**Hand-over note: mini high-torque servo**

I visited a maker of radio-control components that wants a mini digital servo of the 25 g class to build on its own lines, 50,000 a year. Its customers steer model cars, helicopter tails and small robots. The servo turns one output shaft to the angle that the receiver commands, and holds it there under power.

**Ratings at 6 V**
- 0.216 N m stalled, which is 2.2 kg on a pushrod at 10 mm radius; a third of that must be held for long.
- 600 degrees a second without load.
- At most 4.9 W when stalled.
- Supply 4.8 to 6 V. A pulse of 1 to 2 ms commands 45 degrees each way.

**Fits that are fixed**
- Tray cutout 36.5 x 15.7 mm. The servo drops in from above with its lead already on, and the tray has no slot for the lead.
- Four 4 mm rubber mounts at 43.5 x 7.6 mm.
- Output axis on the cutout's centreline, 11 mm from one end.
- Horns with the 25-tooth spline, 5.9 mm across, and an M3 screw. They need 3 mm of full spline standing clear.
- Three-way receiver plug, 2.54 mm pitch, on a lead of at least 220 mm.

**Room and mass**
- At most 23 mm below the tray's top face, 16 mm above it, and 55 mm along it.
- At most 32 g with the lead.

**Use**
- Dust, vibration and constant reversing. No water rating is asked.
- Users twist the horn by hand far past 45 degrees with the power off. That must not harm the angle sensing.

The maker has presses, moulding machines, bar lathes, milling, grinding, heat treatment and electronics assembly. Its gear cutting goes down to module 0.3. Outside firms supply castings, sintered and metal-injection-moulded parts, springs, plating, motors, bearings and fasteners.

**Design reasoning**

**What the horn does to the shaft**

The stall torque is 216 N mm, so a pushrod at 10 mm pulls with 21.6 N. I take it at the spline's tip, the worst height. The 36.5 x 15.7 cutout allows a body of 36 x 15.2 mm. With 1 mm walls, 13.2 mm is left inside, and that width decides most of what follows.

**Design decisions**

1. **Motor and ratio.** 600 degrees a second is 100 rpm. A 12 x 12 mm coreless motor gives 16,000 rpm and 2.2 mN m stalled, so it needs about 160 : 1. The rotor's inertia counts 159² = 25,000 times at the horn. A light winding cup therefore suits constant reversing better than an iron core.

2. **Four meshes, not three.** Three equal meshes need 5.4 : 1 each. At module 0.3 a 10-tooth pinion then wants a 54-tooth wheel, 16.6 mm across, wider than the whole case. Four meshes of 10:34, 10:37, 10:37 and 12:41 give 159 : 1, and no wheel exceeds 12.7 mm. A fifth would waste another 11% or so of the torque. Pinions are shifted +0.4 and wheels -0.4, which nearly removes undercut and keeps standard centres.

3. **Two gears on one pin.** With every gear on its own pin in line, the centres add up to 28.65 mm. With half the output wheel and half the motor that makes 41 mm, and the room is 34 mm long. So the first and third gears share a middle pin, 7.95 mm from the output.
   - The last mesh pushes on this 1.5 mm pin with about 37 N over a 9.1 mm span, which bends it by 0.011 mm. A 1.0 mm pin would bend five times as much, past the last mesh's 0.03 mm backlash.

4. **A hood over the motor pinion.** The second gear's axis falls 0.45 mm from the motor's, and the width leaves no room to swing it aside. A hood in the housing covers the motor pinion, opens toward the first wheel and carries the second pin on its roof. The second wheel is a bell that reaches down round the hood with 0.2 mm to spare.

5. **Gear metals follow the load.** Allowing 0.89 per mesh, the stall torques are 71, 22 and 6.6 mN m on the third, second and first gears.
   - Output wheel: 216 / 6.15 = 35 N at the teeth. Contact stress is 475 x √(35 / (2.2 x 3.6) x 1.29) = about 1,140 MPa on the 2.2 mm of full face in mesh. Quenched and tempered 42CrMo4 is taken to bear 750 MPa for long, and briefly 1.6 times that, 1,200 MPa. At a third of the torque it sees 660 MPa. Uneven load could use up the 5% left at stall, so nitriding is to be worked out.
   - Third wheel: the same steel, at about 1,010 MPa.
   - Second wheel: brass. First wheel: 7075 aluminium, because it turns fastest of the wheels and should be light.
   - Idler pinions: case-hardened 16MnCr5, since each of their teeth works more often than those of the wheel it drives.

6. **Output on two ball bearings.** The pushrod and the last mesh together put up to 45 N on each bearing. Plain bores would carry that, but they wear oval in dust and the horn then rocks. A 6 x 10 x 2.5 bearing sits in the top case and a 4 x 7 x 2 inside the gear's skirt, on a tower of the housing. Each is pressed into or onto its moulding, and the output gear slides into both with 0.008 mm of play, so no press force crosses the balls.
   - The third wheel overhangs the output gear, which is therefore necked to 4 mm. Torsion there is 16 x 216 / (π x 4³) = 17 MPa, and bending by the pushrod adds about as much.

7. **Sensing at the output itself.** A potentiometer under the deck sends its shaft up through the tower. Geared off to one side, it would add backlash to the reading and need room that isn't there. Two sprung acetal jaws in the output gear pinch its flats by 0.04 mm to take up play. Whether that covers creep and the flats' tolerance is to be worked out.
   - A radial pin in the gear meets two posts of the top case at 90 degrees each way. The potentiometer ends at 110.
   - The potentiometer's rotor has 0.2 mm of end play and the output 0.1, so a pull on the horn ends in the upper bearing.

8. **Three case pieces in glass-filled nylon.** The middle piece has a deck with gears above it, motor and potentiometer below. A two-piece case would bury one side of that deck. Aluminium is twice as dense as this nylon and would use up the mass allowance. Four 1.6 x 22 screws from below clamp all three pieces.
   - Mounting ears are 2.1 mm thick. A sideways pushrod loads each mount with 21.6 x 14 / 7.6 / 2 = 20 N, about 13 MPa at the ear's root.

9. **A lead that passes the cutout.** A lead straight out of the wall would foul the tray. It leaves through a rubber grommet at the floor of a groove 1.4 mm deep. Its 1.2 mm cores fold down inside the case's width.

10. **Board under everything.** A 20 x 12.8 mm board lies over the bottom cover, notched for the motor's end cap. Foam, squeezed to 0.5 mm by the motor, holds it down and insulates it.

**Making, at 50,000 a year**

- Case pieces: injection moulded in PA6-GF30 with 0.5 degrees of draft on the main walls. The grommet's notch opens at the rim, so it needs no slide.
- Gears: turned and hobbed. Hubs stay below the wheels' root circles so the hob runs out. Metal injection moulding saves cutting, but scatter of some 0.3% on 12.7 mm is 0.04 mm, more than the last mesh's backlash.
- Idler wheels: broached to the pinion's own tooth form and pressed on where those teeth are turned down. The teeth key the joint.
- Drive insert: moulded acetal. Grommet: moulded NBR. Potentiometer clip: stamped 301 spring steel. Label and foam: die cut. Control board: FR4, with its parts placed and reflowed; these aren't in the model yet.
- Bought: motor, potentiometer, bearings, hardened pins, spring pin, screws, plug.

**Assembly**

1. Press wheels on pinions, the pinion on the motor, stop pin and insert into the output gear, and the upper bearing into the top case.
2. Put the motor in from below, clocked by a peg, and drive its two M1.4 screws from above.
3. Fit potentiometer, clip and screw; then grommet, lead and board.
4. Press in both gear pins. Add the first gear, the second gear and the lower bearing.
5. Centre the potentiometer. Lower output and third gear together in mesh, since one overhangs the other.
6. Grease, close the top, fit the cover, drive four screws, stick on the label and fit the plug to the lead.

For service the same four screws free both ends. The potentiometer's wires have a spare turn, so the board lifts out on them once the motor's two short wires are unsoldered.

**Check against the brief**

- Stall torque: 2.2 x 159 x 0.62 = 0.217 N m. No margin, the efficiency is assumed and the bridge's voltage drop isn't counted; to be tested.
- A third held for long: not shown. Steel teeth see 660 of 750 MPa, but only under even load. Limits for the brass and aluminium wheels are to be worked out; motor heat is to be tested.
- Speed: 16,000 / 159 = 100.6 rpm, or 604 degrees a second. No margin, and drag in the gears will take it below 600; to be tested.
- Power: motor 6 x 0.8 = 4.8 W, just under 4.9 W with the electronics. Next to no margin; to be tested. A new ratio only trades torque for speed, so all three ratings need a motor with less idle loss.
- Supply, pulse and 45 degrees each way: to be tested once the controller's program is written. The stops leave 90 degrees free.
- Hand twisting: the sensor is stopped at 90 of its 110 degrees, but only while the posts hold. Their strength is to be worked out and tested.
- Cutout: the body passes with 0.25 mm on every side. The lead's fold is sharp, since the groove is only 0.2 mm deeper than a core; to be tested, and the groove deepened if cores crack.
- Mounts at 43.5 x 7.6 mm, axis 10.95 mm from the cutout's end, 25 teeth 5.9 mm across, M3 and 2.54 mm plug: met. 3.35 mm of full spline stands clear below the tip's chamfer; 3 is asked.
- Room: 20.7 of 23 mm below, 14.0 of 16 above, 49.4 of 55 along. Met.
- Mass: 28 g of 32 by estimate, not shown until the board's parts and the lead are weighed in. Lead: 250 mm, at least 220 asked. Met.
- Dust, vibration and constant reversing: to be tested. There is no gasket, both bearings are open, and the gap round the spline is 0.15 mm at its crests and 0.45 at its roots. If grit gets in, a shielded upper bearing needs a seat 0.5 mm deeper.

Weak spots still open:
- Lost motion at the horn is estimated at 1 degree, from backlash, pin play and bearing fits. The three fast meshes need 0.05 mm of backlash because moulded pin centres scatter. The maker is to say whether that will do.
- The brass wheel sees about 510 MPa of contact stress at stall. Its limit is to be worked out, and its wear under repeated stalls is to be tested. If it fails either, the wheel must be steel.
- Lowering two gears in mesh needs a two-gripper fixture.

design.py (build123d, millimetres) builds the pieces and their assembly, and ends with product, the parts list, where each made piece names the folder of its shop programs. Part 1 of 2:

FILE: design.py
"""Mini digital servo: coreless motor, four metal spur meshes, output on two ball bearings, in a three-piece case."""

import math
from collections import namedtuple

from build123d import *


# Case. Heights count from the base, and the three case pieces share that origin.
LENGTH, WIDTH, SHOULDER_Z = 36, 15.2, 28.8
CORNER_R, EDGE_R, DRAFT = 0.7, 0.3, 0.5
SLOPE = math.tan(math.radians(DRAFT))
RELIEF_Z, LOWER_SEAM_Z, UPPER_SEAM_Z = 0.9, 1.7, 17.3
SEAM_BREAK = 0.1
WALL, RIB, LAP_PLAY, SNUG, LEAD_IN, ROOM_R, INSIDE_R = 1.0, 0.8, 0.1, 0.05, 0.3, 0.45, 0.25
CRUSH, CRUSH_R, CRUSH_NOSE = 0.03, 0.4, 0.4  # crush ribs stand so far into the piece that they locate
SCREW_X, SCREW_Y, COLUMN_R, RELIEF_R = 16, 5.6, 1.7, 1.5  # corner screws
SCREW_D, SCREW_HOLE, PILOT_D, CASE_SCREW_L = 1.6, 1.8, 1.3, 22
SCREW_HEAD_D, SCREW_HEAD_H, LOW_HEAD_H, SCREW_PITCH, SCREW_THREAD_L, CROSS_W = 2.8, 0.8, 0.5, 0.5, 7, 0.4
SCREW_PLACES = [(i * SCREW_X, j * SCREW_Y) for i in (-1, 1) for j in (-1, 1)]

# Ears: open holes for the 4 mm rubber mounts of a mini servo tray
EAR_SPAN, EAR_Z, EAR_T, EAR_R, EAR_EDGE_R = 49.4, 20.7, 2.1, 0.8, 0.15
EAR_HOLE, EAR_PITCH_X, EAR_PITCH_Y, EAR_SLOT, EAR_SLOT_R = 4.2, 43.5, 7.6, 2.3, 1

# Top face
OUTPUT_X = -7.3
PAD_W, PAD_Z, PAD_END_X, PAD_SLOPE, PAD_DRAFT, PAD_R = 13.9, 30.3, 15, 0.8, 3, 0.5
BOSS_D, BOSS_Z, BOSS_R, SHAFT_HOLE = 12.2, 30.8, 0.35, 6.2
PLINTH_X, PLINTH_L = 6.55, 9.5
LABEL_L, LABEL_W, LABEL_T, LABEL_R = 7.7, 13, 0.1, 0.5


class Gear(namedtuple("Gear", "teeth shift backlash", defaults=(0,))):
    """Involute spur teeth."""

    module, pressure = 0.3, 20

    @property
    def pitch_d(self):
        return self.module * self.teeth

    @property
    def tip_d(self):
        return self.pitch_d + 2 * self.module * (1 + self.shift)

    @property
    def root_d(self):
        return self.pitch_d - 2 * self.module * (1.25 - self.shift)

    @property
    def base_d(self):
        return self.pitch_d * math.cos(math.radians(self.pressure))

    def flank(self, d):
        """The point at diameter d on the upper flank of the tooth that stands on +x."""
        pressure, roll = math.radians(self.pressure), math.acos(min(self.base_d / d, 1))
        thickness = self.module * (math.pi / 2 + 2 * self.shift * math.tan(pressure)) - self.backlash
        angle = thickness / self.pitch_d + math.tan(pressure) - pressure - math.tan(roll) + roll
        return Vector(d / 2 * math.cos(angle), d / 2 * math.sin(angle))


SHIFT, BACKLASH = 0.4, 0.03
EARLY_BACKLASH = 0.05  # the three fast meshes run free wherever the moulded pin centres fall
MOTOR_PINION, FIRST_WHEEL = Gear(10, SHIFT), Gear(34, -SHIFT, EARLY_BACKLASH)
FIRST_PINION, SECOND_WHEEL = Gear(10, SHIFT), Gear(37, -SHIFT, EARLY_BACKLASH)
SECOND_PINION, THIRD_WHEEL = Gear(10, SHIFT), Gear(37, -SHIFT, EARLY_BACKLASH)
THIRD_PINION, OUTPUT_WHEEL = Gear(12, SHIFT), Gear(41, -SHIFT, BACKLASH)
MIDDLE_X = OUTPUT_X + (OUTPUT_WHEEL.pitch_d + THIRD_PINION.pitch_d) / 2
SECOND_X = MIDDLE_X + (THIRD_WHEEL.pitch_d + SECOND_PINION.pitch_d) / 2
MOTOR_X = MIDDLE_X + (FIRST_WHEEL.pitch_d + MOTOR_PINION.pitch_d) / 2

# Idlers: each wheel is broached to its pinion's teeth, and pressed on where these are turned down
# Their bores are reamed, with room to close under the wheel's press. Lost motion at the spline is 1 degree: half from the teeth, half from the pins and the bearings' fits
MIDDLE_PIN_D, MIDDLE_PIN_L, SECOND_PIN_D, SECOND_PIN_L = 1.5, 12, 1, 8
PIN_PLAY, END_PLAY, PRESS, FLANK_PLAY = 0.03, 0.05, 0.03, 0.02
THRUST_H, THRUST_HUB_H, TOOTH_BREAK, BORE_BREAK, MOUTH_ANGLE = 0.15, 0.3, 0.1, 0.15, 120
IDLER_FLOAT, OUTPUT_FLOAT, PIN_FLOAT = 0.2, 0.1, 0.2  # end play between the two moulded cases
Idler = namedtuple("Idler", "pinion wheel pin length thrust_d seat_d seat_l pilot_d wheel_w")
FIRST = Idler(FIRST_PINION, FIRST_WHEEL, MIDDLE_PIN_D, 2.8, 2.4, 3.5, 0.8, 2.85, 0.8)
SECOND = Idler(SECOND_PINION, SECOND_WHEEL, SECOND_PIN_D, 4.8, 2.4, 3.5, 1.5, 2.85, 1.0)
THIRD = Idler(THIRD_PINION, THIRD_WHEEL, MIDDLE_PIN_D, 6.1, 2.4, 4.1, 1.2, 3.4, 1.2)
BELL_D, BELL_BORE, BELL_H = 7.8, 6.2, 4.5  # the second wheel reaches down round the hood, to 0.4 over the first wheel at the end of its float
MOTOR_PINION_Z, MOTOR_PINION_L = 17.1, 2.2

# Output gear: the common 25T servo spline, 5.9 across, with an M3 horn screw
SPLINE_TEETH, SPLINE_D, SPLINE_ROOT_D, SPLINE_LAND = 25, 5.9, 5.3, 0.16
SPLINE_TIP_Z, SPLINE_L, SPLINE_END_D, SPLINE_CHAMFER_H = 34.7, 4.3, 5.1, 0.55
CHIP_GROOVE_D, CHIP_GROOVE_W = 5.2, 0.7  # the spline's broach ends in it
HORN_SCREW, HORN_PITCH, HORN_MOUTH, HORN_THREAD_L, HORN_HOLE_L, HORN_POINT_L = 3, 0.5, 3.5, 4.5, 6, 0.45
OUTPUT_Z, SKIRT_D, SKIRT_H, SKIRT_BREAK, OUTPUT_W = 19.2, 8.8, 1.5, 0.2, 2.4
HUB_D, HUB_H, NECK_D, NECK_H, COLLAR_D, COLLAR_H = 9.6, 1.7, 4, 2, 6.8, 0.5
RECESS_D, RECESS_H = 6, 2.9  # for the drive insert, above the lower bearing
STOP_PIN_D, STOP_PIN_L, STOP_PIN_REACH, STOP_PIN_RISE = 1.2, 4, 6.2, 0.7
OUTPUT_H = SPLINE_TIP_Z - OUTPUT_Z
WHEEL_TOP = SKIRT_H + OUTPUT_W
HUB_TOP = WHEEL_TOP + HUB_H
NECK_TOP = HUB_TOP + NECK_H
COLLAR_TOP = NECK_TOP + COLLAR_H
STOP_PIN_H = WHEEL_TOP + STOP_PIN_RISE
STOP_HOLE_L = HUB_D / 2 - STOP_PIN_REACH + STOP_PIN_L

# Open ball bearings MR106 and MR74
Bearing = namedtuple("Bearing", "bore outside width inner_shoulder outer_shoulder")
UPPER, LOWER = Bearing(6, 10, 2.5, 7, 8.9), Bearing(4, 7, 2, 4.8, 6.2)
BEARING_EDGE, CAGE_SETBACK, RING_GAP = 0.15, 0.2, 0.02
# Each bearing is pressed into its moulding by the ring that fits there, and the output gear slides into both, so that no press goes through the balls
UPPER_PRESS, TOWER_PRESS, PIN_PRESS, BEARING_PLAY = 0.05, 0.04, 0.01, 0.008
JOURNAL_D, LOWER_SEAT_D = UPPER.bore - BEARING_PLAY, LOWER.outside + BEARING_PLAY
UPPER_SEAT_D, TOWER_D = UPPER.outside - UPPER_PRESS, LOWER.bore + TOWER_PRESS
UPPER_Z = OUTPUT_Z + COLLAR_TOP + OUTPUT_FLOAT

# Drive insert: its jaws pinch the potentiometer's flats with 3 N each. They carry 5 mN m without play, and slide along the shaft at about 1 N
INSERT_T, INSERT_PRESS, KEY_PRESS, GATE_FLAT = 1.1, 0.06, 0.02, 0.25
JAW_L, JAW_T, JAW_W, JAW_PINCH, JAW_PAD_H, JAW_RELIEF = 1.7, 0.8, 2.2, 0.04, 0.15, 0.1
INSERT_Z = OUTPUT_Z + LOWER.width + RECESS_H - INSERT_T

# Deck of the middle case. Crush ribs on its rim centre the top case, and with it the upper bearing and the pins' heads
DECK_T, RIM_H, RIM_RIB_X, RIM_RIB_Y = 1.2, 1.0, 12.5, 2.5
DECK_Z = UPPER_SEAM_Z - DECK_T
MIDDLE_BOSS_D, MIDDLE_BOSS_Z, MIDDLE_PIN_Z = 3.4, 17.6, 16.3
HOOD_D, HOOD_Z, HOOD_BORE, HOOD_ROOF_Z, SECOND_PIN_Z, HOOD_CLEAR_R = 5.8, 22, 4.2, 19.5, 20.5, 5.5
TOWER_BORE, TOWER_Z, CRADLE_Z, CRADLE_PLAY, CRADLE_WEB = 2.6, 21, 9, 0.1, 8.4

# Inside of the top case
CEILING_Z, VAULT_Z, VAULT_R, PIN_BOSS_D = 27.7, 29.1, 0.6, 3.6
PILOT_STEP_H, PILOT_H = 1.5, 9.2
POST_L, POST_Y, POST_Z, BEARING_RELIEF = 2.4, 5.15, 23.4, 0.1

# Heights of the idlers
FIRST_Z = MIDDLE_BOSS_Z + END_PLAY
SECOND_Z = HOOD_Z + END_PLAY
THIRD_TOP_Z = FIRST_Z + FIRST.length + END_PLAY + THIRD.length

# Coreless motor
MOTOR_D, MOTOR_L, MOTOR_Z, MOTOR_SHAFT_D, MOTOR_PILOT_H = 12, 12, 15.8, 1, 1.2
MOTOR_SCREW_D, MOTOR_SCREW_L, MOTOR_SCREW_HOLE, MOTOR_SCREW_Y, MOTOR_THREAD_L = 1.4, 3, 1.6, 4.2, 2
MOTOR_SCREW_HEAD_D, MOTOR_SCREW_PITCH, MOTOR_SCREW_BREAK = 2.5, 0.3, 0.1
PEG_X, PEG_D, PEG_H = 4.2, 1.2, 1  # a peg of the deck clocks the motor by an index hole in its face
MOTOR_TAB_X, MOTOR_TAB_Y, MOTOR_TAB_L, MOTOR_TAB_W, MOTOR_TAB_T = 3.8, 2.7, 2.2, 1.2, 0.2
MOTOR_CAP_D, MOTOR_CAP_H, MOTOR_SHAFT_END, AIR_GAP = 3, 0.4, 11.55, 0.2
CUP_D, CUP_BORE, CUP_RIM, CUP_FLOOR, CUP_END = 10.2, 9, 2.8, 9.5, 10.4  # the winding, below the front face
MOTOR_FLAT_X, MOTOR_PRESS = 0.375, 0.008  # the shaft's flat, from the axis
MOTOR_PINION_BORE = MOTOR_SHAFT_D - MOTOR_PRESS

# Potentiometer
POT_SIDE, POT_T, POT_SHAFT_D, POT_BUSH_D, POT_BUSH_H, POT_RIB_H = 9.5, 4, 2.3, 3, 0.8, 2.5
POT_LUG_X, POT_LUG_PITCH, POT_LUG_L, POT_LUG_W, POT_LUG_T = 3.5, 2.5, 2, 1, 0.3
POT_R, WIPER_D, WIPER_TOP, WIPER_END = 1, 7.2, 1.25, 2.55  # the wiper's disc, below the deck
POT_END_PLAY = 0.2  # of its rotor, which is pushed to the lower end as the jaws go on; the output's float is less
POT_FLATS, POT_FLATS_L, POT_RIB_Y, POT_BOSS_D, POT_SCREW_L, POT_SCREW_ROOM = 1.6, 1.7, 3.2, 3.4, 4, 0.6
POT_POCKET = POT_SIDE + 2 * LAP_PLAY
POT_SCREW_X = OUTPUT_X - (POT_POCKET + POT_BOSS_D) / 2 - SNUG

# Potentiometer clip: bent CLIP_FREE degrees further than it sits, it presses on the middle of the back with 9 N. The end wall keeps its tail from turning
CLIP_T, CLIP_W, CLIP_R, CLIP_CORNER_R, CLIP_TAIL, CLIP_LIP, CLIP_RISE = 0.3, 4, 1.2, 0.4, 2.9, 0.8, 0.5
CLIP_ANGLE, CLIP_NOSE_ANGLE, CLIP_FREE = 6, 36, 3
CLIP_FOOT = POT_BOSS_D / 2
CLIP_ARM = (CLIP_RISE - (2 * CLIP_R + CLIP_T) * (1 - math.cos(math.radians(CLIP_ANGLE)))) / math.sin(math.radians(CLIP_ANGLE))
CLIP_Z = DECK_Z - POT_T - CLIP_RISE

# Control board: the squeezed foam pad holds it on the cover's lip, and the middle case's ledges back it up
BOARD_L, BOARD_W, BOARD_T, BOARD_R, BOARD_X, BOARD_Z = 20, 12.8, 0.8, 0.5, -3.8, 2.5
BOARD_TOP_Z = BOARD_Z + BOARD_T
LEDGE_Y, LEDGE_Z = 5.6, BOARD_TOP_Z + 2 * LAP_PLAY
NOTCH_W, NOTCH_Y, CAP_NOTCH_R = 7.4, 4.5, 2
LEAD_PAD_Y, LEAD_PAD_PITCH, LEAD_HOLE = 3.3, 1.5, 0.7
POT_PAD_X, MOTOR_PAD_X, WIRE_HOLE = -8.7, 8.3, 0.6
LEAD_PADS = [(OUTPUT_X - BOARD_X + k * LEAD_PAD_PITCH, LEAD_PAD_Y) for k in (-1, 0, 1)]
POT_PADS = [(POT_PAD_X, k * POT_LUG_PITCH) for k in (-1, 0, 1)]
MOTOR_PADS = [(MOTOR_PAD_X, k * MOTOR_TAB_Y) for k in (-1, 1)]  # surface pads on the side away from the motor
FOAM_L, FOAM_W, FOAM_T, FOAM_R, FOAM_X = 4.4, 9, 0.8, 1, 3  # drawn free: the motor squeezes it to 0.5

# Lead of 250 mm: it leaves the back wall under the output, and ends in a JR receiver plug of 2.54 pitch
CORE_D, WIRE_D, LOOP_R, LOOP_Z = 1.2, 0.7, 2.3, 6.2
GROMMET_W, GROMMET_H, GROMMET_GAP, GROMMET_WEB, GROMMET_FLANGE, GROMMET_LAP = 5.4, 3.4, 3, 0.8, 0.8, 0.7
GROOVE_DEPTH, BAY_W = 1.4, 7.1  # the lead folds down into a groove, so that the case passes a tray's cutout of 36.5 x 15.7
GROMMET_Y = WIDTH / 2 - GROOVE_DEPTH
BAY_Y = GROMMET_Y - GROMMET_WEB
LEAD_Z = BOARD_Z + GROMMET_GAP / 2
LEAD_TURN_R, COIL_R, COIL_Y, COIL_TURNS, PLUG_X, PLUG_Y = 5, 12.5, 32, 2.5, 11, 9.8
PLUG_L, PLUG_W, PLUG_T, PLUG_PITCH, CONTACT_SIDE, CONTACT_L, CRIMP_L = 14, 7.9, 2.6, 2.54, 1.7, 11, 4
PLUG_KEY, PLUG_MOUTH, WINDOW_Y, WINDOW_W, WINDOW_L, LANCE_SIDE, SOCKET_SIDE, SOCKET_L = 0.5, 1, 9, 1.3, 3, 1, 0.64, 5.5
CONTACT_SETBACK = PLUG_L - WALL - CONTACT_L

ON_BASE = (Align.CENTER, Align.CENTER, Align.MIN)
UNDER_TOP = (Align.CENTER, Align.CENTER, Align.MAX)
ALONG_Y = (Align.CENTER, Align.MIN, Align.CENTER)


def level(z):
    return Plane.XY.offset(z)


def rim_at(part, z):
    """The outer edges of the largest level face at that height."""
    return max((f for f in part.faces().filter_by(Plane.XY) if abs(f.center().Z - z) < 1e-4), key=lambda f: f.area).outer_wire().edges()


def drafted(outline, z0, z1):
    """An outline extruded from z0 to z1, which narrows on its way by the mould's draft."""
    solids = []
    for face in outline.faces():
        with BuildPart() as prism:
            extrude(level(z0) * face, z1 - z0, dir=(0, 0, 1))
            draft(prism.faces().filter_by(Plane.XY, reverse=True), Plane((0, 0, z0), z_dir=(0, 0, z1 - z0)), DRAFT)
        solids.append(prism.solid())
    return solids


def case_outline(length=LENGTH, radius=CORNER_R):
    with BuildSketch() as plan:
        RectangleRounded(length, WIDTH, radius)
    return plan.sketch


def room_outline(inset=0.0):
    """The inside of the case at its seams, round the four screw columns."""
    with BuildSketch() as room:
        Rectangle(LENGTH - 2 * (WALL + inset), WIDTH - 2 * (WALL + inset))
        with GridLocations(LENGTH, WIDTH, 2, 2):
            RectangleRounded(LENGTH - 2 * (SCREW_X - COLUMN_R - inset), WIDTH - 2 * (SCREW_Y - COLUMN_R - inset), COLUMN_R + inset, mode=Mode.SUBTRACT)
        if inset < RIB:
            fillet([v for v in room.vertices() if min(LENGTH / 2 - abs(v.X), WIDTH / 2 - abs(v.Y)) < WALL + inset + 1e-3], ROOM_R)
    return room.sketch


def case_room(mouth_z, floor_z):
    """The hollow of a case piece, drafted, and rounded into its floor."""
    with BuildPart() as hollow:
        add(drafted(room_outline(), mouth_z, floor_z))
        fillet(rim_at(hollow, floor_z), INSIDE_R)
    return hollow.part


def teeth_outline(gear, tip_d=None):
    """A gear's section, with a tooth on +x; tip_d tops the teeth."""
    tip_d, start_d = tip_d or gear.tip_d, max(gear.base_d, gear.root_d - 0.02)
    upper = [gear.flank(start_d + (tip_d - start_d) * (k / 5) ** 1.5) for k in range(6)]
    lower = [Vector(p.X, -p.Y) for p in upper]
    with BuildSketch() as tooth:
        with BuildLine():
            Spline(*lower)
            RadiusArc(lower[-1], upper[-1], -tip_d / 2)
            Spline(*upper)
            Polyline(upper[0], upper[0] * 0.8, lower[0] * 0.8, lower[0])
        make_face()
    with BuildSketch() as section:
        Circle(gear.root_d / 2)
        with PolarLocations(0, gear.teeth):
            add(tooth.sketch)
    return section.sketch


def half_section(points):
    """Half of a turned piece's section, from (diameter, height) points."""
    with BuildSketch(Plane.XZ) as section:
        with BuildLine():
            Polyline(*[(d / 2, z) for d, z in points], close=True)
        make_face()
    return section.sketch


def crush_rib(height):
    """A round rib on z = 0, with a tapered nose. Most of it lies buried in a wall."""
    with BuildPart() as rib:
        revolve(half_section([(0, 0), (2 * CRUSH_R, 0), (2 * CRUSH_R, height - CRUSH_NOSE), (CRUSH_R / 2, height), (0, height)]), Axis.Z)
    return rib.part


def make_top_case():
    with BuildPart() as case:
        # Shell, drafted both ways from the underside of the ears
        add(drafted(case_outline(), EAR_Z, SHOULDER_Z))
        add(drafted(case_outline(), EAR_Z, UPPER_SEAM_Z))
        fillet(rim_at(case, SHOULDER_Z), EDGE_R)
        chamfer(rim_at(case, UPPER_SEAM_Z), SEAM_BREAK)

        # Ears, each hole open to the tip
        with BuildPart() as ears:
            add(drafted(case_outline(EAR_SPAN, EAR_R), EAR_Z, EAR_Z + EAR_T))
            with BuildSketch(level(EAR_Z)) as holes:
                with GridLocations(EAR_PITCH_X, EAR_PITCH_Y, 2, 2):
                    Circle(EAR_HOLE / 2)
                with GridLocations(EAR_PITCH_X + 2 * EAR_HOLE, EAR_PITCH_Y, 2, 2):
                    Rectangle(2 * EAR_HOLE, EAR_SLOT)
                fillet([v for v in holes.vertices() if EAR_PITCH_X / 2 < abs(v.X) < EAR_SPAN / 2], EAR_SLOT_R)
            extrude(amount=EAR_T, mode=Mode.SUBTRACT)
            fillet([e for e in ears.edges() if abs(e.center().X) > EAR_SPAN / 2 - 0.1 and abs(e.center().Z - EAR_Z - EAR_T / 2) < 0.1 and abs(e.center().Y) < WIDTH / 2 - 2 * EAR_R], EDGE_R)
            fillet(rim_at(ears, EAR_Z + EAR_T), EAR_EDGE_R)

        # Raised pad: round about the output, sloping at the far end
        with BuildPart() as pad:
            with BuildSketch(level(SHOULDER_Z)):
                SlotCenterPoint((LENGTH / 2, 0), (OUTPUT_X, 0), PAD_W)
            extrude(amount=PAD_Z - SHOULDER_Z, taper=PAD_DRAFT)
            fillet(rim_at(pad, PAD_Z), PAD_R)
            split(bisect_by=Plane((PAD_END_X, 0, SHOULDER_Z), z_dir=(PAD_Z - SHOULDER_Z, 0, PAD_SLOPE)), keep=Keep.BOTTOM)
            fillet(rim_at(pad, PAD_Z).sort_by(Axis.X)[-1], EDGE_R)

        # Boss over the bearing, and the label's plinth
        with BuildPart() as boss:
            with Locations((OUTPUT_X, 0, PAD_Z)):
                Cylinder(BOSS_D / 2, BOSS_Z - PAD_Z, align=ON_BASE)
            fillet(rim_at(boss, BOSS_Z), BOSS_R)
        with BuildPart() as plinth:
            with BuildSketch(level(SHOULDER_Z)):
                with Locations((PLINTH_X, 0)):
                    RectangleRounded(PLINTH_L, PAD_W, PAD_R)
            extrude(amount=BOSS_Z - SHOULDER_Z, taper=PAD_DRAFT)
            fillet(rim_at(plinth, BOSS_Z), BOSS_R)

        # Gear room, and the vault under the pad
        add(case_room(UPPER_SEAM_Z, CEILING_Z), mode=Mode.SUBTRACT)
        with BuildSketch(level(CEILING_Z)) as vault:
            with Locations((OUTPUT_X, 0)):
                Rectangle(PAD_END_X - 2 * WALL - OUTPUT_X, PAD_W - 2 * DECK_T, align=(Align.MIN, Align.CENTER))
                Circle(UPPER.outside / 2 + DECK_T, mode=Mode.SUBTRACT)
            with Locations((MIDDLE_X - PIN_BOSS_D / 2, 0)):
                SlotCenterToCenter(PIN_BOSS_D, PIN_BOSS_D, mode=Mode.SUBTRACT)
            fillet([v for v in vault.vertices() if abs(v.Y) > 1 and abs(v.X - MIDDLE_X) > 0.1], VAULT_R)
        extrude(amount=VAULT_Z - CEILING_Z, mode=Mode.SUBTRACT)

        # Bosses and sockets for the gear pins
        for x, gears_z, pin, pin_z in ((MIDDLE_X, MIDDLE_BOSS_Z + FIRST.length + THIRD.length, MIDDLE_PIN_D, MIDDLE_PIN_Z + MIDDLE_PIN_L),
                                       (SECOND_X, HOOD_Z + SECOND.length, SECOND_PIN_D, SECOND_PIN_Z + SECOND_PIN_L)):
            z = gears_z + IDLER_FLOAT
            with Locations((x, 0, z)):
                Cylinder(PIN_BOSS_D / 2 - LAP_PLAY, VAULT_Z - z, align=ON_BASE)
                Cylinder((pin - PIN_PRESS) / 2, pin_z + PIN_FLOAT - z, align=ON_BASE, mode=Mode.SUBTRACT)
                Cone((pin + LEAD_IN) / 2, (pin - PIN_PRESS) / 2, LEAD_IN, align=ON_BASE, mode=Mode.SUBTRACT)

        # Two posts stop the output's pin at 90 degrees each way
        with BuildSketch(mode=Mode.PRIVATE) as posts:
            with Locations(*[(OUTPUT_X + (STOP_PIN_D + POST_L) / 2, side * (POST_Y + WALL)) for side in (-1, 1)]):
                Rectangle(POST_L, 2 * WALL)
        add(drafted(posts.sketch, CEILING_Z, POST_Z))

        # Seat of the upper bearing; its shoulder touches the outer ring only
        seat_top = UPPER_Z + UPPER.width
        with Locations((OUTPUT_X, 0, CEILING_Z)):
            Cylinder(UPPER_SEAT_D / 2, seat_top - CEILING_Z, align=ON_BASE, mode=Mode.SUBTRACT)
            Cone(UPPER.outside / 2 + LEAD_IN / 3, UPPER_SEAT_D / 2, LEAD_IN, align=ON_BASE, mode=Mode.SUBTRACT)
            Cylinder(UPPER.outer_shoulder / 2, seat_top + BEARING_RELIEF - CEILING_Z, align=ON_BASE, mode=Mode.SUBTRACT)
            Cylinder(SHAFT_HOLE / 2, BOSS_Z - CEILING_Z, align=ON_BASE, mode=Mode.SUBTRACT)

        # Stepped pilot holes of the case screws
        with BuildPart(mode=Mode.PRIVATE) as pilot:
            mouth = PILOT_D + PILOT_H * SLOPE
            revolve(half_section([(0, 0), (SCREW_HOLE, 0), (SCREW_HOLE - 2 * PILOT_STEP_H * SLOPE, PILOT_STEP_H), (mouth, PILOT_STEP_H + LEAD_IN),
                                  (mouth - 2 * PILOT_H * SLOPE, PILOT_H), (0, PILOT_H)]), Axis.Z)
        with Locations(*[(x, y, UPPER_SEAM_Z) for x, y in SCREW_PLACES]):
            add(pilot.part, mode=Mode.SUBTRACT)
    return case.part


def bay_outline():
    """Where the middle case's back wall is thickened inward, at the deck; it narrows by the draft to BAY_W and BAY_Y at the seam."""
    grow = (DECK_Z - LOWER_SEAM_Z) * SLOPE
    with BuildSketch() as bay:
        with Locations((OUTPUT_X, BAY_Y - grow)):
            Rectangle(BAY_W + 2 * grow, (WIDTH - WALL) / 2 - BAY_Y + grow, align=(Align.CENTER, Align.MIN))
    return bay.sketch


def grommet_notch(outside=0):
    """The notch through the middle case's bay, carried on so far outside the wall."""
    with BuildPart() as notch:
        with BuildSketch(Plane.XZ.offset(-WIDTH / 2 - outside)):
            with Locations((OUTPUT_X, LOWER_SEAM_Z)):
                Trapezoid(GROMMET_W + SNUG, BOARD_Z + GROMMET_GAP - LOWER_SEAM_Z, 90 - DRAFT, align=(Align.CENTER, Align.MIN))
        extrude(amount=outside + GROOVE_DEPTH + GROMMET_WEB + GROMMET_FLANGE)
    return notch.part


def pinion_pocket():
    """It pilots the motor's boss in the deck, and goes on into the hood."""
    with BuildSketch() as bore:
        with Locations((MOTOR_X, 0)):
            Circle((HOOD_BORE + SNUG) / 2)
    return drafted(bore.sketch, MOTOR_Z, HOOD_ROOF_Z)[0]


def make_middle_case():
    with BuildPart() as case:
        # Shell, open below
        add(drafted(case_outline(), LOWER_SEAM_Z, UPPER_SEAM_Z))
        chamfer(rim_at(case, UPPER_SEAM_Z), SEAM_BREAK)
        add(case_room(LOWER_SEAM_Z, DECK_Z), mode=Mode.SUBTRACT)

        # Rim that locates the top case
        with BuildPart() as rim:
            extrude(level(UPPER_SEAM_Z) * room_outline(LAP_PLAY), RIM_H)
            chamfer(rim_at(rim, UPPER_SEAM_Z + RIM_H), LEAD_IN)
            extrude(level(UPPER_SEAM_Z) * room_outline(LAP_PLAY + RIB), RIM_H, mode=Mode.SUBTRACT)
            inset = WALL + CRUSH_R - CRUSH
            for x, y in ((RIM_RIB_X, WIDTH / 2 - inset), (LENGTH / 2 - inset, RIM_RIB_Y)):
                with Locations(level(UPPER_SEAM_Z)), GridLocations(2 * x, 2 * y, 2, 2):
                    add(crush_rib(RIM_H - LAP_PLAY))

        # Two cradle ribs from wall to wall round the motor, and the pad that its face bears on
        cradle_r = MOTOR_D / 2 + CRADLE_PLAY
        with BuildPart():
            with BuildSketch(mode=Mode.PRIVATE) as cradle:
                with Locations((MOTOR_X, 0)):
                    Circle(cradle_r + WALL)
                    Rectangle(CRADLE_WEB, WIDTH - WALL)
            add(drafted(cradle.sketch, DECK_Z, CRADLE_Z))
            with Locations((MOTOR_X, 0, CRADLE_Z)):
                Cone(cradle_r + (MOTOR_Z - CRADLE_Z) * SLOPE, cradle_r, MOTOR_Z - CRADLE_Z, align=ON_BASE, mode=Mode.SUBTRACT)
                Cone(cradle_r + LEAD_IN, cradle_r, 2 * LEAD_IN, align=ON_BASE, mode=Mode.SUBTRACT)
            with BuildSketch(mode=Mode.PRIVATE) as gap:
                with Locations((MOTOR_X, 0)):
                    Rectangle(CRADLE_WEB - 2 * RIB, WIDTH)
            add(drafted(gap.sketch, CRADLE_Z, MOTOR_Z), mode=Mode.SUBTRACT)

        # Peg that clocks the motor
        with BuildPart() as peg:
            with Locations((MOTOR_X + PEG_X, 0, MOTOR_Z)):
                Cylinder(PEG_D / 2, PEG_H, align=UNDER_TOP)
            chamfer(rim_at(peg, MOTOR_Z - PEG_H), LEAD_IN)

        # Two ribs run down the walls as the board's ledges, and key the potentiometer without play by four crush ribs
        rib_places = [OUTPUT_X + side * (POT_POCKET + WALL) / 2 for side in (-1, 1)]
        with BuildSketch(mode=Mode.PRIVATE) as ribs:
            with Locations(*[(x, 0) for x in rib_places]):
                Rectangle(WALL, WIDTH - WALL)
        add(drafted(ribs.sketch, DECK_Z, DECK_Z - POT_RIB_H))
        with Locations((OUTPUT_X, 0, DECK_Z)), GridLocations(POT_SIDE + 2 * (CRUSH_R - CRUSH), 2 * POT_RIB_Y, 2, 2):
            add(crush_rib(POT_RIB_H - LAP_PLAY), rotation=(180, 0, 0))
        with BuildSketch(mode=Mode.PRIVATE) as ledges:
            with Locations(*[(x, side * (LEDGE_Y + WIDTH / 2 - WALL / 2) / 2) for x in rib_places for side in (-1, 1)]):
                Rectangle(WALL, WIDTH / 2 - WALL / 2 - LEDGE_Y)
        add(drafted(ledges.sketch, DECK_Z, LEDGE_Z))

        # Boss for the potentiometer's clip, tied to the end wall by a rib that backs the clip's tail
        with BuildSketch(mode=Mode.PRIVATE) as boss:
            with Locations((POT_SCREW_X, 0)):
                Circle(POT_BOSS_D / 2)
                Rectangle(POT_SCREW_X + (LENGTH - WALL) / 2, RIB, align=(Align.MAX, Align.CENTER))
        add(drafted(boss.sketch, DECK_Z, CLIP_Z))
        with Locations((POT_SCREW_X, 0, CLIP_Z)):
            Cylinder(PILOT_D / 2, POT_SCREW_L - CLIP_T + POT_SCREW_ROOM, align=ON_BASE, mode=Mode.SUBTRACT)
            Cone(SCREW_D / 2, PILOT_D / 2, LEAD_IN, align=ON_BASE, mode=Mode.SUBTRACT)

        # Tower: the lower bearing is pressed on it, and the potentiometer's shaft rises through it
        with Locations((OUTPUT_X, 0, UPPER_SEAM_Z)):
            Cylinder(LOWER.inner_shoulder / 2, OUTPUT_Z - UPPER_SEAM_Z, align=ON_BASE)
            Cylinder(TOWER_D / 2, TOWER_Z - UPPER_SEAM_Z, align=ON_BASE)
        chamfer(rim_at(case, TOWER_Z), LEAD_IN, LEAD_IN / 2)
        with Locations((OUTPUT_X, 0, DECK_Z)):
            Cylinder(TOWER_BORE / 2, TOWER_Z - DECK_Z, align=ON_BASE, mode=Mode.SUBTRACT)
            Cylinder(POT_BUSH_D / 2 + SNUG, POT_BUSH_H + 2 * LAP_PLAY, align=ON_BASE, mode=Mode.SUBTRACT)

        # Hood over the motor pinion, open toward the first wheel; it carries the second gear's pin
        with BuildPart():
            with BuildSketch(level(UPPER_SEAM_Z)):
                with Locations((SECOND_X, 0)):
                    Circle(HOOD_D / 2)
            extrude(amount=HOOD_Z - UPPER_SEAM_Z, taper=DRAFT)
            with Locations((MIDDLE_X, 0, UPPER_SEAM_Z)):
                Cone(HOOD_CLEAR_R, HOOD_CLEAR_R + (HOOD_Z - UPPER_SEAM_Z) * SLOPE, HOOD_Z - UPPER_SEAM_Z, align=ON_BASE, mode=Mode.SUBTRACT)
        add(pinion_pocket(), mode=Mode.SUBTRACT)
        with Locations((MOTOR_X, 0, MOTOR_Z)):
            Cone(HOOD_BORE / 2 + LEAD_IN, HOOD_BORE / 2, LEAD_IN, align=ON_BASE, mode=Mode.SUBTRACT)

        # Sockets of the gear pins, which are pressed in and trapped by the top case
        with Locations((MIDDLE_X, 0, MOTOR_Z)):
            Cylinder(MIDDLE_BOSS_D / 2, MIDDLE_BOSS_Z - MOTOR_Z, align=ON_BASE)
        for x, top, floor, pin in ((MIDDLE_X, MIDDLE_BOSS_Z, MIDDLE_PIN_Z, MIDDLE_PIN_D), (SECOND_X, HOOD_Z, SECOND_PIN_Z, SECOND_PIN_D)):
            with Locations((x, 0, top)):
                Cylinder((pin - PIN_PRESS) / 2, top - floor, align=UNDER_TOP, mode=Mode.SUBTRACT)
                Cone((pin - PIN_PRESS) / 2, (pin + LEAD_IN) / 2, LEAD_IN / 2, align=UNDER_TOP, mode=Mode.SUBTRACT)

        # Holes of the motor screws and the case screws
        with Locations(*[(MOTOR_X, side * MOTOR_SCREW_Y, UPPER_SEAM_Z) for side in (-1, 1)]):
            Cylinder(MOTOR_SCREW_HOLE / 2, UPPER_SEAM_Z - MOTOR_Z, align=UNDER_TOP, mode=Mode.SUBTRACT)
            Cone(MOTOR_SCREW_HOLE / 2, MOTOR_SCREW_HOLE / 2 + MOTOR_SCREW_BREAK, LEAD_IN, align=UNDER_TOP, mode=Mode.SUBTRACT)
        with Locations(*[(x, y, LOWER_SEAM_Z) for x, y in SCREW_PLACES]):
            Cone(SCREW_HOLE / 2 + (UPPER_SEAM_Z - LOWER_SEAM_Z) * SLOPE, SCREW_HOLE / 2, UPPER_SEAM_Z - LOWER_SEAM_Z, align=ON_BASE, mode=Mode.SUBTRACT)

        # Bay in the back wall: its notch takes the grommet at its inner end
        add(drafted(bay_outline(), DECK_Z, LOWER_SEAM_Z))
        add(grommet_notch(), mode=Mode.SUBTRACT)
    return case.part


def make_bottom_cover():
    with BuildPart() as cover:
        # Plate, its edges rounded; the base under it leaves the corners free for the screw heads
        with BuildPart() as plate:
            add(drafted(case_outline(), LOWER_SEAM_Z, RELIEF_Z))
            fillet(rim_at(plate, RELIEF_Z), EDGE_R)
            chamfer(rim_at(plate, LOWER_SEAM_Z), SEAM_BREAK)
        with BuildPart() as base:
            add(drafted(case_outline(), LOWER_SEAM_Z, 0))
            with BuildSketch():
                with GridLocations(LENGTH + 2, WIDTH + 2, 2, 2):
                    RectangleRounded(LENGTH + 2 - 2 * (SCREW_X - RELIEF_R), WIDTH + 2 - 2 * (SCREW_Y - RELIEF_R), RELIEF_R)
            extrude(amount=LOWER_SEAM_Z, mode=Mode.SUBTRACT)
            fillet(rim_at(base, 0), EDGE_R)
            split(bisect_by=level(LOWER_SEAM_Z - SEAM_BREAK), keep=Keep.BOTTOM)
        with Locations(*SCREW_PLACES):
            Cylinder(SCREW_HOLE / 2, LOWER_SEAM_Z, align=ON_BASE, mode=Mode.SUBTRACT)

        # Lip: it locates the cover and carries the board
        extrude(level(LOWER_SEAM_Z) * room_outline(LAP_PLAY), BOARD_Z - LOWER_SEAM_Z)
        chamfer(rim_at(cover, BOARD_Z), LEAD_IN, LEAD_IN / 2)
        with BuildPart(mode=Mode.SUBTRACT) as hollow:
            extrude(level(WALL) * room_outline(LAP_PLAY + WALL), BOARD_Z - WALL)
            fillet(rim_at(hollow, WALL), INSIDE_R)

        # Gap in the lip for the middle case's bay, the lead's groove, and the tongue under the grommet
        with Locations((OUTPUT_X, BAY_Y - LAP_PLAY, LOWER_SEAM_Z)):
            Box(BAY_W + 2 * LAP_PLAY, WIDTH, BOARD_Z, align=(Align.CENTER, Align.MIN, Align.MIN), mode=Mode.SUBTRACT)
        with Locations((OUTPUT_X, GROMMET_Y, 0)):
            Box(GROMMET_W + SNUG, WIDTH, BOARD_Z, align=(Align.CENTER, Align.MIN, Align.MIN), mode=Mode.SUBTRACT)
            with Locations((0, 0, WALL)):
                Box(GROMMET_W - LAP_PLAY, GROMMET_WEB + GROMMET_FLANGE / 2, BOARD_Z - WALL, align=(Align.CENTER, Align.MAX, Align.MIN))

        # Two lugs behind the board's far end
        with Locations(*[(BOARD_X + BOARD_L / 2 + 2 * LAP_PLAY, side * (WIDTH / 2 - WALL - LAP_PLAY - RIB / 2), LOWER_SEAM_Z) for side in (-1, 1)]):
            Box(2 * RIB, RIB, BOARD_TOP_Z - LOWER_SEAM_Z, align=(Align.MIN, Align.CENTER, Align.MIN))
    return cover.part


def output_profile():
    """The output gear's turned outside, from the skirt's end to the spline's tip."""
    spline_z = OUTPUT_H - SPLINE_L
    groove_z = spline_z - CHIP_GROOVE_W
    return [(SKIRT_D - 2 * SKIRT_BREAK, 0), (SKIRT_D, SKIRT_BREAK), (SKIRT_D, SKIRT_H),
            (OUTPUT_WHEEL.tip_d - 2 * TOOTH_BREAK, SKIRT_H), (OUTPUT_WHEEL.tip_d, SKIRT_H + TOOTH_BREAK),
            (OUTPUT_WHEEL.tip_d, WHEEL_TOP - TOOTH_BREAK), (OUTPUT_WHEEL.tip_d - 2 * TOOTH_BREAK, WHEEL_TOP),
            (HUB_D, WHEEL_TOP), (HUB_D, HUB_TOP), (NECK_D, HUB_TOP), (NECK_D, NECK_TOP), (COLLAR_D, NECK_TOP), (COLLAR_D, COLLAR_TOP),
            (JOURNAL_D, COLLAR_TOP), (JOURNAL_D, groove_z - LEAD_IN), (JOURNAL_D - LEAD_IN, groove_z), (CHIP_GROOVE_D, groove_z), (CHIP_GROOVE_D, spline_z),
            (SPLINE_D, spline_z), (SPLINE_D, OUTPUT_H - SPLINE_CHAMFER_H), (SPLINE_END_D, OUTPUT_H)]


def spline_outline():
    """Straight-flanked serrations, with a tooth on +x."""
    pitch, land, floor = 360 / SPLINE_TEETH, math.degrees(SPLINE_LAND / SPLINE_D), math.degrees(SPLINE_LAND / 2 / SPLINE_ROOT_D)
    tooth = ((SPLINE_D + 0.01, -land), (SPLINE_D + 0.01, land), (SPLINE_ROOT_D, pitch / 2 - floor), (SPLINE_ROOT_D, pitch / 2 + floor))
    return [tuple(Vector(d / 2, 0).rotate(Axis.Z, k * pitch + angle))[:2] for k in range(SPLINE_TEETH) for d, angle in tooth]


def output_seat():
    """The output gear's hollow from the skirt's end: the lower bearing's seat, then the drive insert's recess."""
    roof = LOWER.width + RECESS_H
    return [(LOWER_SEAT_D + LEAD_IN, 0), (LOWER_SEAT_D, LEAD_IN), (LOWER_SEAT_D, LOWER.width), (RECESS_D, LOWER.width), (RECESS_D, roof), (0, roof)]


def make_output_gear():
    with BuildPart() as gear:
        # Turned blank: skirt, wheel, hub, the neck that the third wheel passes, collar, journal and spline
        mouth = [(HORN_MOUTH, OUTPUT_H), (HORN_SCREW, OUTPUT_H - (HORN_MOUTH - HORN_SCREW) / 2), (HORN_SCREW, OUTPUT_H - HORN_THREAD_L),
                 (HORN_SCREW - HORN_PITCH, OUTPUT_H - HORN_THREAD_L), (HORN_SCREW - HORN_PITCH, OUTPUT_H - HORN_HOLE_L), (0, OUTPUT_H - HORN_HOLE_L - HORN_POINT_L)]
        revolve(half_section(output_profile() + mouth + output_seat()[::-1]), Axis.Z)

        # Tooth spaces of the wheel
        with BuildSketch(level(SKIRT_H)):
            Circle(OUTPUT_WHEEL.tip_d)
            add(teeth_outline(OUTPUT_WHEEL, OUTPUT_WHEEL.tip_d + 0.05), mode=Mode.SUBTRACT)
        extrude(amount=OUTPUT_W, mode=Mode.SUBTRACT)

        # Grooves of the spline
        with BuildSketch(level(OUTPUT_H)):
            Circle(SPLINE_D)
            Polygon(*spline_outline(), align=None, mode=Mode.SUBTRACT)
        extrude(amount=-SPLINE_L, mode=Mode.SUBTRACT)

        # The stop pin's hole, which runs into the recess
        with BuildSketch(Plane.YZ.offset(-HUB_D / 2)):
            with Locations((0, STOP_PIN_H)):
                Circle(STOP_PIN_D / 2)
        extrude(amount=STOP_HOLE_L, mode=Mode.SUBTRACT)
    return gear.part


def make_drive_insert():
    """z = 0 is the disc's underside, from which the jaws hang."""
    outer, pad, root = RECESS_D + INSERT_PRESS, (POT_FLATS - JAW_PINCH) / 2, (POT_FLATS + JAW_RELIEF) / 2
    with BuildPart() as insert:
        revolve(half_section([(0, 0), (outer, 0), (outer, INSERT_T - LEAD_IN), (outer - LEAD_IN, INSERT_T), (0, INSERT_T)]), Axis.Z)

        # Window between the jaws, a notch that keys the disc on the stop pin's inner end, and a flat for the gate
        with BuildSketch():
            Rectangle(2 * root, JAW_W)
            with Locations((STOP_PIN_L - STOP_PIN_REACH + LAP_PLAY, 0)):
                Rectangle(RECESS_D, STOP_PIN_D - KEY_PRESS, align=(Align.MAX, Align.CENTER))
            with Locations((RECESS_D / 2 - GATE_FLAT, 0)):
                Rectangle(RECESS_D, RECESS_D, align=(Align.MIN, Align.CENTER))
        extrude(amount=INSERT_T, mode=Mode.SUBTRACT)

        # Jaws: they touch the flats only by a pad behind their flared tips
        with BuildSketch(Plane.XZ):
            with BuildLine():
                Polyline((root, 0), (pad, LEAD_IN + JAW_PAD_H - JAW_L), (pad, LEAD_IN - JAW_L), (pad + LEAD_IN / 2, -JAW_L), (root + JAW_T, -JAW_L), (root + JAW_T, 0), close=True)
            make_face()
            mirror(about=Plane.YZ)
        extrude(amount=JAW_W / 2, both=True)
    return insert.part


def pinion_profile(idler):
    """An idler pinion's turned outside, from the end that takes the wheel: thrust face, seat, teeth, thrust face."""
    shoulder, top = THRUST_H + idler.seat_l, idler.length - THRUST_HUB_H
    return [(idler.thrust_d, 0), (idler.seat_d - 2 * TOOTH_BREAK, THRUST_H), (idler.seat_d, THRUST_H + 2 * TOOTH_BREAK),
            (idler.seat_d, shoulder), (idler.pinion.tip_d, shoulder), (idler.pinion.tip_d, top), (idler.thrust_d, top), (idler.thrust_d, idler.length)]


def idler_pinion(idler):
    bore = idler.pin + PIN_PLAY
    mouth = bore + 2 * BORE_BREAK
    with BuildPart() as pinion:
        revolve(half_section([(bore, BORE_BREAK), (mouth, 0), *pinion_profile(idler), (mouth, idler.length), (bore, idler.length - BORE_BREAK)]), Axis.Z)
        extrude(teeth_outline(idler.pinion, idler.pinion.tip_d + 0.02), idler.length, mode=Mode.INTERSECT)
    return pinion.part


def make_first_pinion():
    return idler_pinion(FIRST)


def make_second_pinion():
    return idler_pinion(SECOND)


def make_third_pinion():
    return idler_pinion(THIRD)


def seat_teeth(idler):
    """The spaces of a wheel's bore, a little wider than the pinion's teeth that enter them."""
    return idler.pinion._replace(backlash=-FLANK_PLAY)


def mouth_depth(diameter):
    """How far a countersink's point lies under its rim."""
    return diameter / 2 / math.tan(math.radians(MOUTH_ANGLE / 2))


def wheel_bore(idler, height):
    """The wheel's toothed bore, tight on the tips of the pinion's seat, and countersunk on top, where the pinion enters."""
    with BuildPart() as bore:
        with BuildSketch():
            add(teeth_outline(seat_teeth(idler), idler.seat_d - PRESS))
            Circle(idler.pilot_d / 2)
        extrude(amount=height)
        with Locations((0, 0, height)):
            Cone(idler.pilot_d / 4, idler.seat_d / 2, mouth_depth(idler.seat_d - idler.pilot_d / 2), align=UNDER_TOP)
    return bore.part


def flat_wheel(idler):
    with BuildPart() as wheel:
        extrude(teeth_outline(idler.wheel), idler.wheel_w)
        add(wheel_bore(idler, idler.wheel_w), mode=Mode.SUBTRACT)
    return wheel.part


def make_first_wheel():
    return flat_wheel(FIRST)


def make_third_wheel():
    return flat_wheel(THIRD)


def make_second_wheel():
    with BuildPart() as wheel:
        extrude(teeth_outline(SECOND_WHEEL), SECOND.wheel_w)
        Cylinder(BELL_D / 2, BELL_H, align=ON_BASE)
        chamfer(rim_at(wheel, BELL_H), LEAD_IN)
        Cylinder(BELL_BORE / 2, BELL_H - SECOND.seat_l, align=ON_BASE, mode=Mode.SUBTRACT)
        add(wheel_bore(SECOND, BELL_H), mode=Mode.SUBTRACT)
    return wheel.part


def make_motor_pinion():
    with BuildPart() as pinion:
        extrude(teeth_outline(MOTOR_PINION), MOTOR_PINION_L)
        with BuildSketch():
            Circle(MOTOR_PINION_BORE / 2)
            split(bisect_by=Plane.YZ.offset(MOTOR_FLAT_X), keep=Keep.BOTTOM)
        extrude(amount=MOTOR_PINION_L, mode=Mode.SUBTRACT)
        with Locations((0, 0, MOTOR_PINION_L)):
            Cone(MOTOR_FLAT_X, MOTOR_SHAFT_D / 2 + TOOTH_BREAK / 2, (MOTOR_SHAFT_D + TOOTH_BREAK) / 2 - MOTOR_FLAT_X, align=UNDER_TOP, mode=Mode.SUBTRACT)
    return pinion.part


def make_grommet():
    """y = 0 is its outer face, z = 0 the lead's middle. Drawn free: the cover squeezes its rubber by 18%, which grips the lead."""
    with BuildPart() as grommet:
        with BuildSketch(Plane.XZ):
            Rectangle(GROMMET_W, GROMMET_H)
        extrude(amount=GROMMET_WEB)

        # The flange takes a pull on the lead into the wall
        with BuildSketch(Plane.XZ.offset(GROMMET_WEB)) as flange:
            with Locations((0, -GROMMET_GAP / 2)):
                Rectangle(GROMMET_W + 2 * GROMMET_LAP, GROMMET_GAP + GROMMET_LAP, align=(Align.CENTER, Align.MIN))
            fillet(flange.vertices().group_by(Axis.Y)[-1], GROMMET_LAP)
        extrude(amount=GROMMET_FLANGE)
        with BuildSketch(Plane.XZ):
            SlotOverall(3 * CORE_D, CORE_D)
        extrude(amount=GROMMET_WEB + GROMMET_FLANGE, mode=Mode.SUBTRACT)
    return grommet.part


def make_potentiometer_clip():
    """Drawn as it sits. The origin is the screw's axis on the face that lies on the boss."""
    with BuildPart() as clip:
        with BuildSketch(Plane.XZ):
            with BuildLine():
                for z in (0, -CLIP_T):
                    foot = Line((-CLIP_TAIL, z), (CLIP_FOOT, z))
                    root = JernArc(foot @ 1, foot % 1, CLIP_R - z, CLIP_ANGLE)
                    arm = Line(root @ 1, root @ 1 + (root % 1) * CLIP_ARM)
                    nose = JernArc(arm @ 1, arm % 1, CLIP_R + CLIP_T + z, -CLIP_NOSE_ANGLE)
                    lip = Line(nose @ 1, nose @ 1 + (nose % 1) * CLIP_LIP)
                Line(foot @ 0, (-CLIP_TAIL, 0))
                Line(lip @ 1, lip @ 1 + (lip % 1).rotate(Axis.Z, 90) * CLIP_T)
            make_face()
        extrude(amount=CLIP_W / 2, both=True)
        fillet([e for e in clip.edges() if abs(e.length - CLIP_T) < 1e-4], CLIP_CORNER_R)
        Cylinder(SCREW_HOLE / 2, CLIP_T, align=UNDER_TOP, mode=Mode.SUBTRACT)
    return clip.part


def make_control_board():
    with BuildPart() as board:
        with BuildSketch() as outline:
            Rectangle(BOARD_L, BOARD_W)
            with Locations((OUTPUT_X - BOARD_X, NOTCH_Y)):
                Rectangle(NOTCH_W, BOARD_W, align=(Align.CENTER, Align.MIN), mode=Mode.SUBTRACT)
            fillet([v for v in outline.vertices() if abs(v.X) > BOARD_L / 2 - 0.1 or abs(v.Y - NOTCH_Y) < 0.1], BOARD_R)
            with Locations((MOTOR_X - BOARD_X, 0)):
                Circle(CAP_NOTCH_R, mode=Mode.SUBTRACT)
            with Locations(*LEAD_PADS):
                Circle(LEAD_HOLE / 2, mode=Mode.SUBTRACT)
            with Locations(*POT_PADS):
                Circle(WIRE_HOLE / 2, mode=Mode.SUBTRACT)
        extrude(amount=BOARD_T)
    return board.part


def make_insulating_pad():
    with BuildPart() as pad:
        with BuildSketch():
            RectangleRounded(FOAM_L, FOAM_W, FOAM_R)
        extrude(amount=FOAM_T)
    return pad.part


def make_label():
    with BuildPart() as label:
        with BuildSketch():
            RectangleRounded(LABEL_L, LABEL_W, LABEL_R)
        extrude(amount=LABEL_T)
    return label.part

# Bought parts


def make_motor_can():
    """z = 0 is the front face. The magnet stands inside the winding cup."""
    bush, inner, outer = MOTOR_SHAFT_D + 2 * RING_GAP, CUP_BORE - 2 * AIR_GAP, CUP_D + 2 * AIR_GAP
    rim, floor, end, foot = AIR_GAP - CUP_RIM, AIR_GAP - CUP_FLOOR, -AIR_GAP - CUP_END, -END_PLAY - MOTOR_SHAFT_END
    with BuildPart() as can:
        Cylinder(MOTOR_D / 2, MOTOR_L, align=UNDER_TOP)
        chamfer(can.edges().filter_by(GeomType.CIRCLE), LEAD_IN)
        Cylinder(HOOD_BORE / 2, MOTOR_PILOT_H, align=ON_BASE)
        chamfer(rim_at(can, MOTOR_PILOT_H), BORE_BREAK)
        with Locations((PEG_X, 0)):
            Cylinder((PEG_D + SNUG) / 2, MOTOR_THREAD_L, align=UNDER_TOP, mode=Mode.SUBTRACT)
        with Locations((0, 0, -MOTOR_L)):
            Cylinder(MOTOR_CAP_D / 2, MOTOR_CAP_H, align=UNDER_TOP)
        with Locations(*[(MOTOR_TAB_X, side * MOTOR_TAB_Y, -MOTOR_L) for side in (-1, 1)]):
            Box(MOTOR_TAB_T, MOTOR_TAB_W, MOTOR_TAB_L, align=UNDER_TOP)
        with Locations((0, -MOTOR_SCREW_Y), (0, MOTOR_SCREW_Y)):
            Cylinder(MOTOR_SCREW_D / 2, MOTOR_THREAD_L, align=UNDER_TOP, mode=Mode.SUBTRACT)
        revolve(half_section([(0, MOTOR_PILOT_H), (bush, MOTOR_PILOT_H), (bush, floor), (inner, floor), (inner, rim), (outer, rim),
                              (outer, end), (bush, end), (bush, foot), (0, foot)]), Axis.Z, mode=Mode.SUBTRACT)
    return can.part


def make_motor_rotor():
    """Winding cup and shaft. The pinion is pressed on to the end of the shaft's flat."""
    tip = MOTOR_PINION_Z + MOTOR_PINION_L - MOTOR_Z
    with BuildPart() as rotor:
        revolve(half_section([(0, tip), (MOTOR_SHAFT_D, tip), (MOTOR_SHAFT_D, -CUP_FLOOR), (CUP_BORE, -CUP_FLOOR), (CUP_BORE, -CUP_RIM), (CUP_D, -CUP_RIM),
                              (CUP_D, -CUP_END), (MOTOR_SHAFT_D, -CUP_END), (MOTOR_SHAFT_D, -MOTOR_SHAFT_END), (0, -MOTOR_SHAFT_END)]), Axis.Z)
        chamfer(rim_at(rotor, tip), TOOTH_BREAK)
        with Locations((MOTOR_FLAT_X, 0, tip)):
            Box(MOTOR_SHAFT_D, MOTOR_SHAFT_D, MOTOR_PINION_L, align=(Align.MIN, Align.CENTER, Align.MAX), mode=Mode.SUBTRACT)
    return rotor.part


def make_potentiometer_body():
    """z = 0 is the face that lies on the deck."""
    bush, room, top, end = POT_SHAFT_D + 2 * RING_GAP, WIPER_D + 2 * AIR_GAP, POT_END_PLAY - END_PLAY - WIPER_TOP, -END_PLAY - WIPER_END
    with BuildPart() as body:
        with BuildSketch():
            RectangleRounded(POT_SIDE, POT_SIDE, POT_R)
        extrude(amount=-POT_T)
        Cylinder(POT_BUSH_D / 2, POT_BUSH_H, align=ON_BASE)
        with Locations(*[(POT_LUG_X, k * POT_LUG_PITCH, -POT_T) for k in (-1, 0, 1)]):
            Box(POT_LUG_T, POT_LUG_W, POT_LUG_L, align=UNDER_TOP)
        revolve(half_section([(0, POT_BUSH_H), (bush, POT_BUSH_H), (bush, top), (room, top), (room, end), (0, end)]), Axis.Z, mode=Mode.SUBTRACT)
    return body.part


def make_potentiometer_shaft():
    flats_z = TOWER_Z - DECK_Z
    tip = flats_z + POT_FLATS_L
    with BuildPart() as shaft:
        revolve(half_section([(0, tip), (POT_SHAFT_D, tip), (POT_SHAFT_D, -WIPER_TOP), (WIPER_D, -WIPER_TOP), (WIPER_D, -WIPER_END), (0, -WIPER_END)]), Axis.Z)
        chamfer(rim_at(shaft, tip), LEAD_IN)
        with Locations(*[(side * (POT_FLATS + POT_SHAFT_D) / 2, 0, flats_z) for side in (-1, 1)]):
            Box(POT_SHAFT_D, POT_SHAFT_D, POT_FLATS_L, align=ON_BASE, mode=Mode.SUBTRACT)
    return shaft.part


def inner_ring(b):
    with BuildPart() as ring:
        revolve(half_section([(b.bore, BEARING_EDGE), (b.bore + 2 * BEARING_EDGE, 0), (b.inner_shoulder, 0), (b.inner_shoulder, b.width),
                              (b.bore + 2 * BEARING_EDGE, b.width), (b.bore, b.width - BEARING_EDGE)]), Axis.Z)
    return ring.part


def outer_ring(b):
    inside, cage = b.inner_shoulder + 2 * RING_GAP, CAGE_SETBACK
    with BuildPart() as ring:
        revolve(half_section([(inside, cage), (b.outer_shoulder, cage), (b.outer_shoulder, 0), (b.outside - 2 * BEARING_EDGE, 0), (b.outside, BEARING_EDGE),
                              (b.outside, b.width - BEARING_EDGE), (b.outside - 2 * BEARING_EDGE, b.width), (b.outer_shoulder, b.width),
                              (b.outer_shoulder, b.width - cage), (inside, b.width - cage)]), Axis.Z)
    return ring.part


def make_upper_inner_ring():
    return inner_ring(UPPER)


def make_upper_outer_ring():
    return outer_ring(UPPER)


def make_lower_inner_ring():
    return inner_ring(LOWER)


def make_lower_outer_ring():
    return outer_ring(LOWER)


def dowel(d, length):
    with BuildPart() as pin:
        Cylinder(d / 2, length, align=ON_BASE)
        chamfer(pin.edges().filter_by(GeomType.CIRCLE), d / 10)
    return pin.part


def make_middle_pin():
    return dowel(MIDDLE_PIN_D, MIDDLE_PIN_L)


def make_second_pin():
    return dowel(SECOND_PIN_D, SECOND_PIN_L)


def make_stop_pin():
    with BuildPart() as pin:
        add(dowel(STOP_PIN_D, STOP_PIN_L))
        Cylinder(STOP_PIN_D / 5, STOP_PIN_L, align=ON_BASE, mode=Mode.SUBTRACT)
    return pin.part


def cross_screw(d, length, head_d, head_h):
    """A precision pan-head screw with a cross recess, to JCIS 10-70."""
    with BuildPart() as screw:
        Cylinder(head_d / 2, head_h, align=ON_BASE)
        fillet(rim_at(screw, head_h), head_h / 3)
        Cylinder(d / 2, length, align=UNDER_TOP)
        chamfer(rim_at(screw, -length), d / 8)
        with BuildSketch(level(head_h)):
            for turn in (0, 90):
                Rectangle(0.6 * head_d, CROSS_W, rotation=turn)
        extrude(amount=-0.8 * head_h, mode=Mode.SUBTRACT)
    return screw.part


def make_case_screw():
    return cross_screw(SCREW_D, CASE_SCREW_L, SCREW_HEAD_D, LOW_HEAD_H)


def make_motor_screw():
    return cross_screw(MOTOR_SCREW_D, MOTOR_SCREW_L, MOTOR_SCREW_HEAD_D, SCREW_HEAD_H)


def make_potentiometer_screw():
    return cross_screw(SCREW_D, POT_SCREW_L, SCREW_HEAD_D, SCREW_HEAD_H)


def make_plug_housing():
    """y = 0 is the cable end; two chamfers key it in the receiver."""
    with BuildPart() as housing:
        Box(PLUG_W, PLUG_L, PLUG_T, align=ALONG_Y)
        chamfer(housing.edges().filter_by(Axis.Y).group_by(Axis.Z)[0], PLUG_KEY)
        with GridLocations(PLUG_PITCH, 0, 3, 1):
            Box(CONTACT_SIDE, PLUG_L - WALL, CONTACT_SIDE, align=ALONG_Y, mode=Mode.SUBTRACT)
            Box(PLUG_MOUTH, PLUG_L, PLUG_MOUTH, align=ALONG_Y, mode=Mode.SUBTRACT)
            with Locations((0, WINDOW_Y, 0)):
                Box(WINDOW_W, WINDOW_L, PLUG_T, align=ON_BASE, mode=Mode.SUBTRACT)
    return housing.part


def make_plug_contact():
    """y = 0 is the crimp's end; the socket takes a 0.64 square pin, and its lance stands in the housing's window."""
    with BuildPart() as contact:
        Box(CONTACT_SIDE, CONTACT_L, CONTACT_SIDE, align=ALONG_Y)
        with Locations((0, CONTACT_L - SOCKET_L, 0)):
            Box(LANCE_SIDE, LANCE_SIDE, PLUG_T / 2 - LAP_PLAY, align=(Align.CENTER, Align.MIN, Align.MIN))
            Box(SOCKET_SIDE, SOCKET_L, SOCKET_SIDE, align=ALONG_Y, mode=Mode.SUBTRACT)
        with BuildSketch(Plane.XZ):
            Circle(CORE_D / 2 + SNUG)
        extrude(amount=-CRIMP_L, mode=Mode.SUBTRACT)
    return contact.part


def meshed(turn, gear, mate, toward):
    """How far the mate is turned, to mesh with a gear that is turned by `turn` and has the mate in the direction `toward`."""
    return (toward + 180 + (180 - gear.teeth * (turn - toward)) / mate.teeth) % (360 / mate.teeth)


def lead_core(k):
    """One core of the ribbon: from its pad, through the grommet and a coil behind the case, then on edge into its contact."""
    side, plug_z, r = k * CORE_D, PLUG_W / 2, COIL_R - k * CORE_D
    pad_x, pad_y = LEAD_PADS[k + 1]
    way = [([BOARD_X + pad_x, pad_y, BOARD_TOP_Z + CORE_D / 2], [-0.5 * k, 1, 0])]
    way += [([OUTPUT_X + side, y, LEAD_Z], [0, 1, 0]) for y in (BAY_Y - GROMMET_FLANGE, WIDTH / 2 + 2 * GROMMET_FLANGE)]
    way.append(([OUTPUT_X + side, COIL_Y - COIL_R, plug_z - CORE_D * COIL_TURNS], [0, 1, 0]))
    for step in range(int(8 * COIL_TURNS) + 1):
        turn, z = step * math.pi / 4, plug_z + CORE_D * (step / 8 - COIL_TURNS)
        way.append(([OUTPUT_X + COIL_R - r * math.cos(turn), COIL_Y + r * math.sin(turn), z], [math.sin(turn), math.cos(turn), 0]))
    tail_x = OUTPUT_X + 2 * COIL_R
    way += [([tail_x - side, COIL_Y - COIL_R / 2, plug_z], [0, -1, 0]), ([tail_x, PLUG_Y + LEAD_TURN_R, plug_z + 1.5 * side], [0, -1, 0])]
    way += [([x, PLUG_Y, plug_z + k * PLUG_PITCH], [-1, 0, 0]) for x in (tail_x - LEAD_TURN_R, PLUG_X - CONTACT_SETBACK - CRIMP_L)]
    return [["case", point, heading] for point, heading in way]
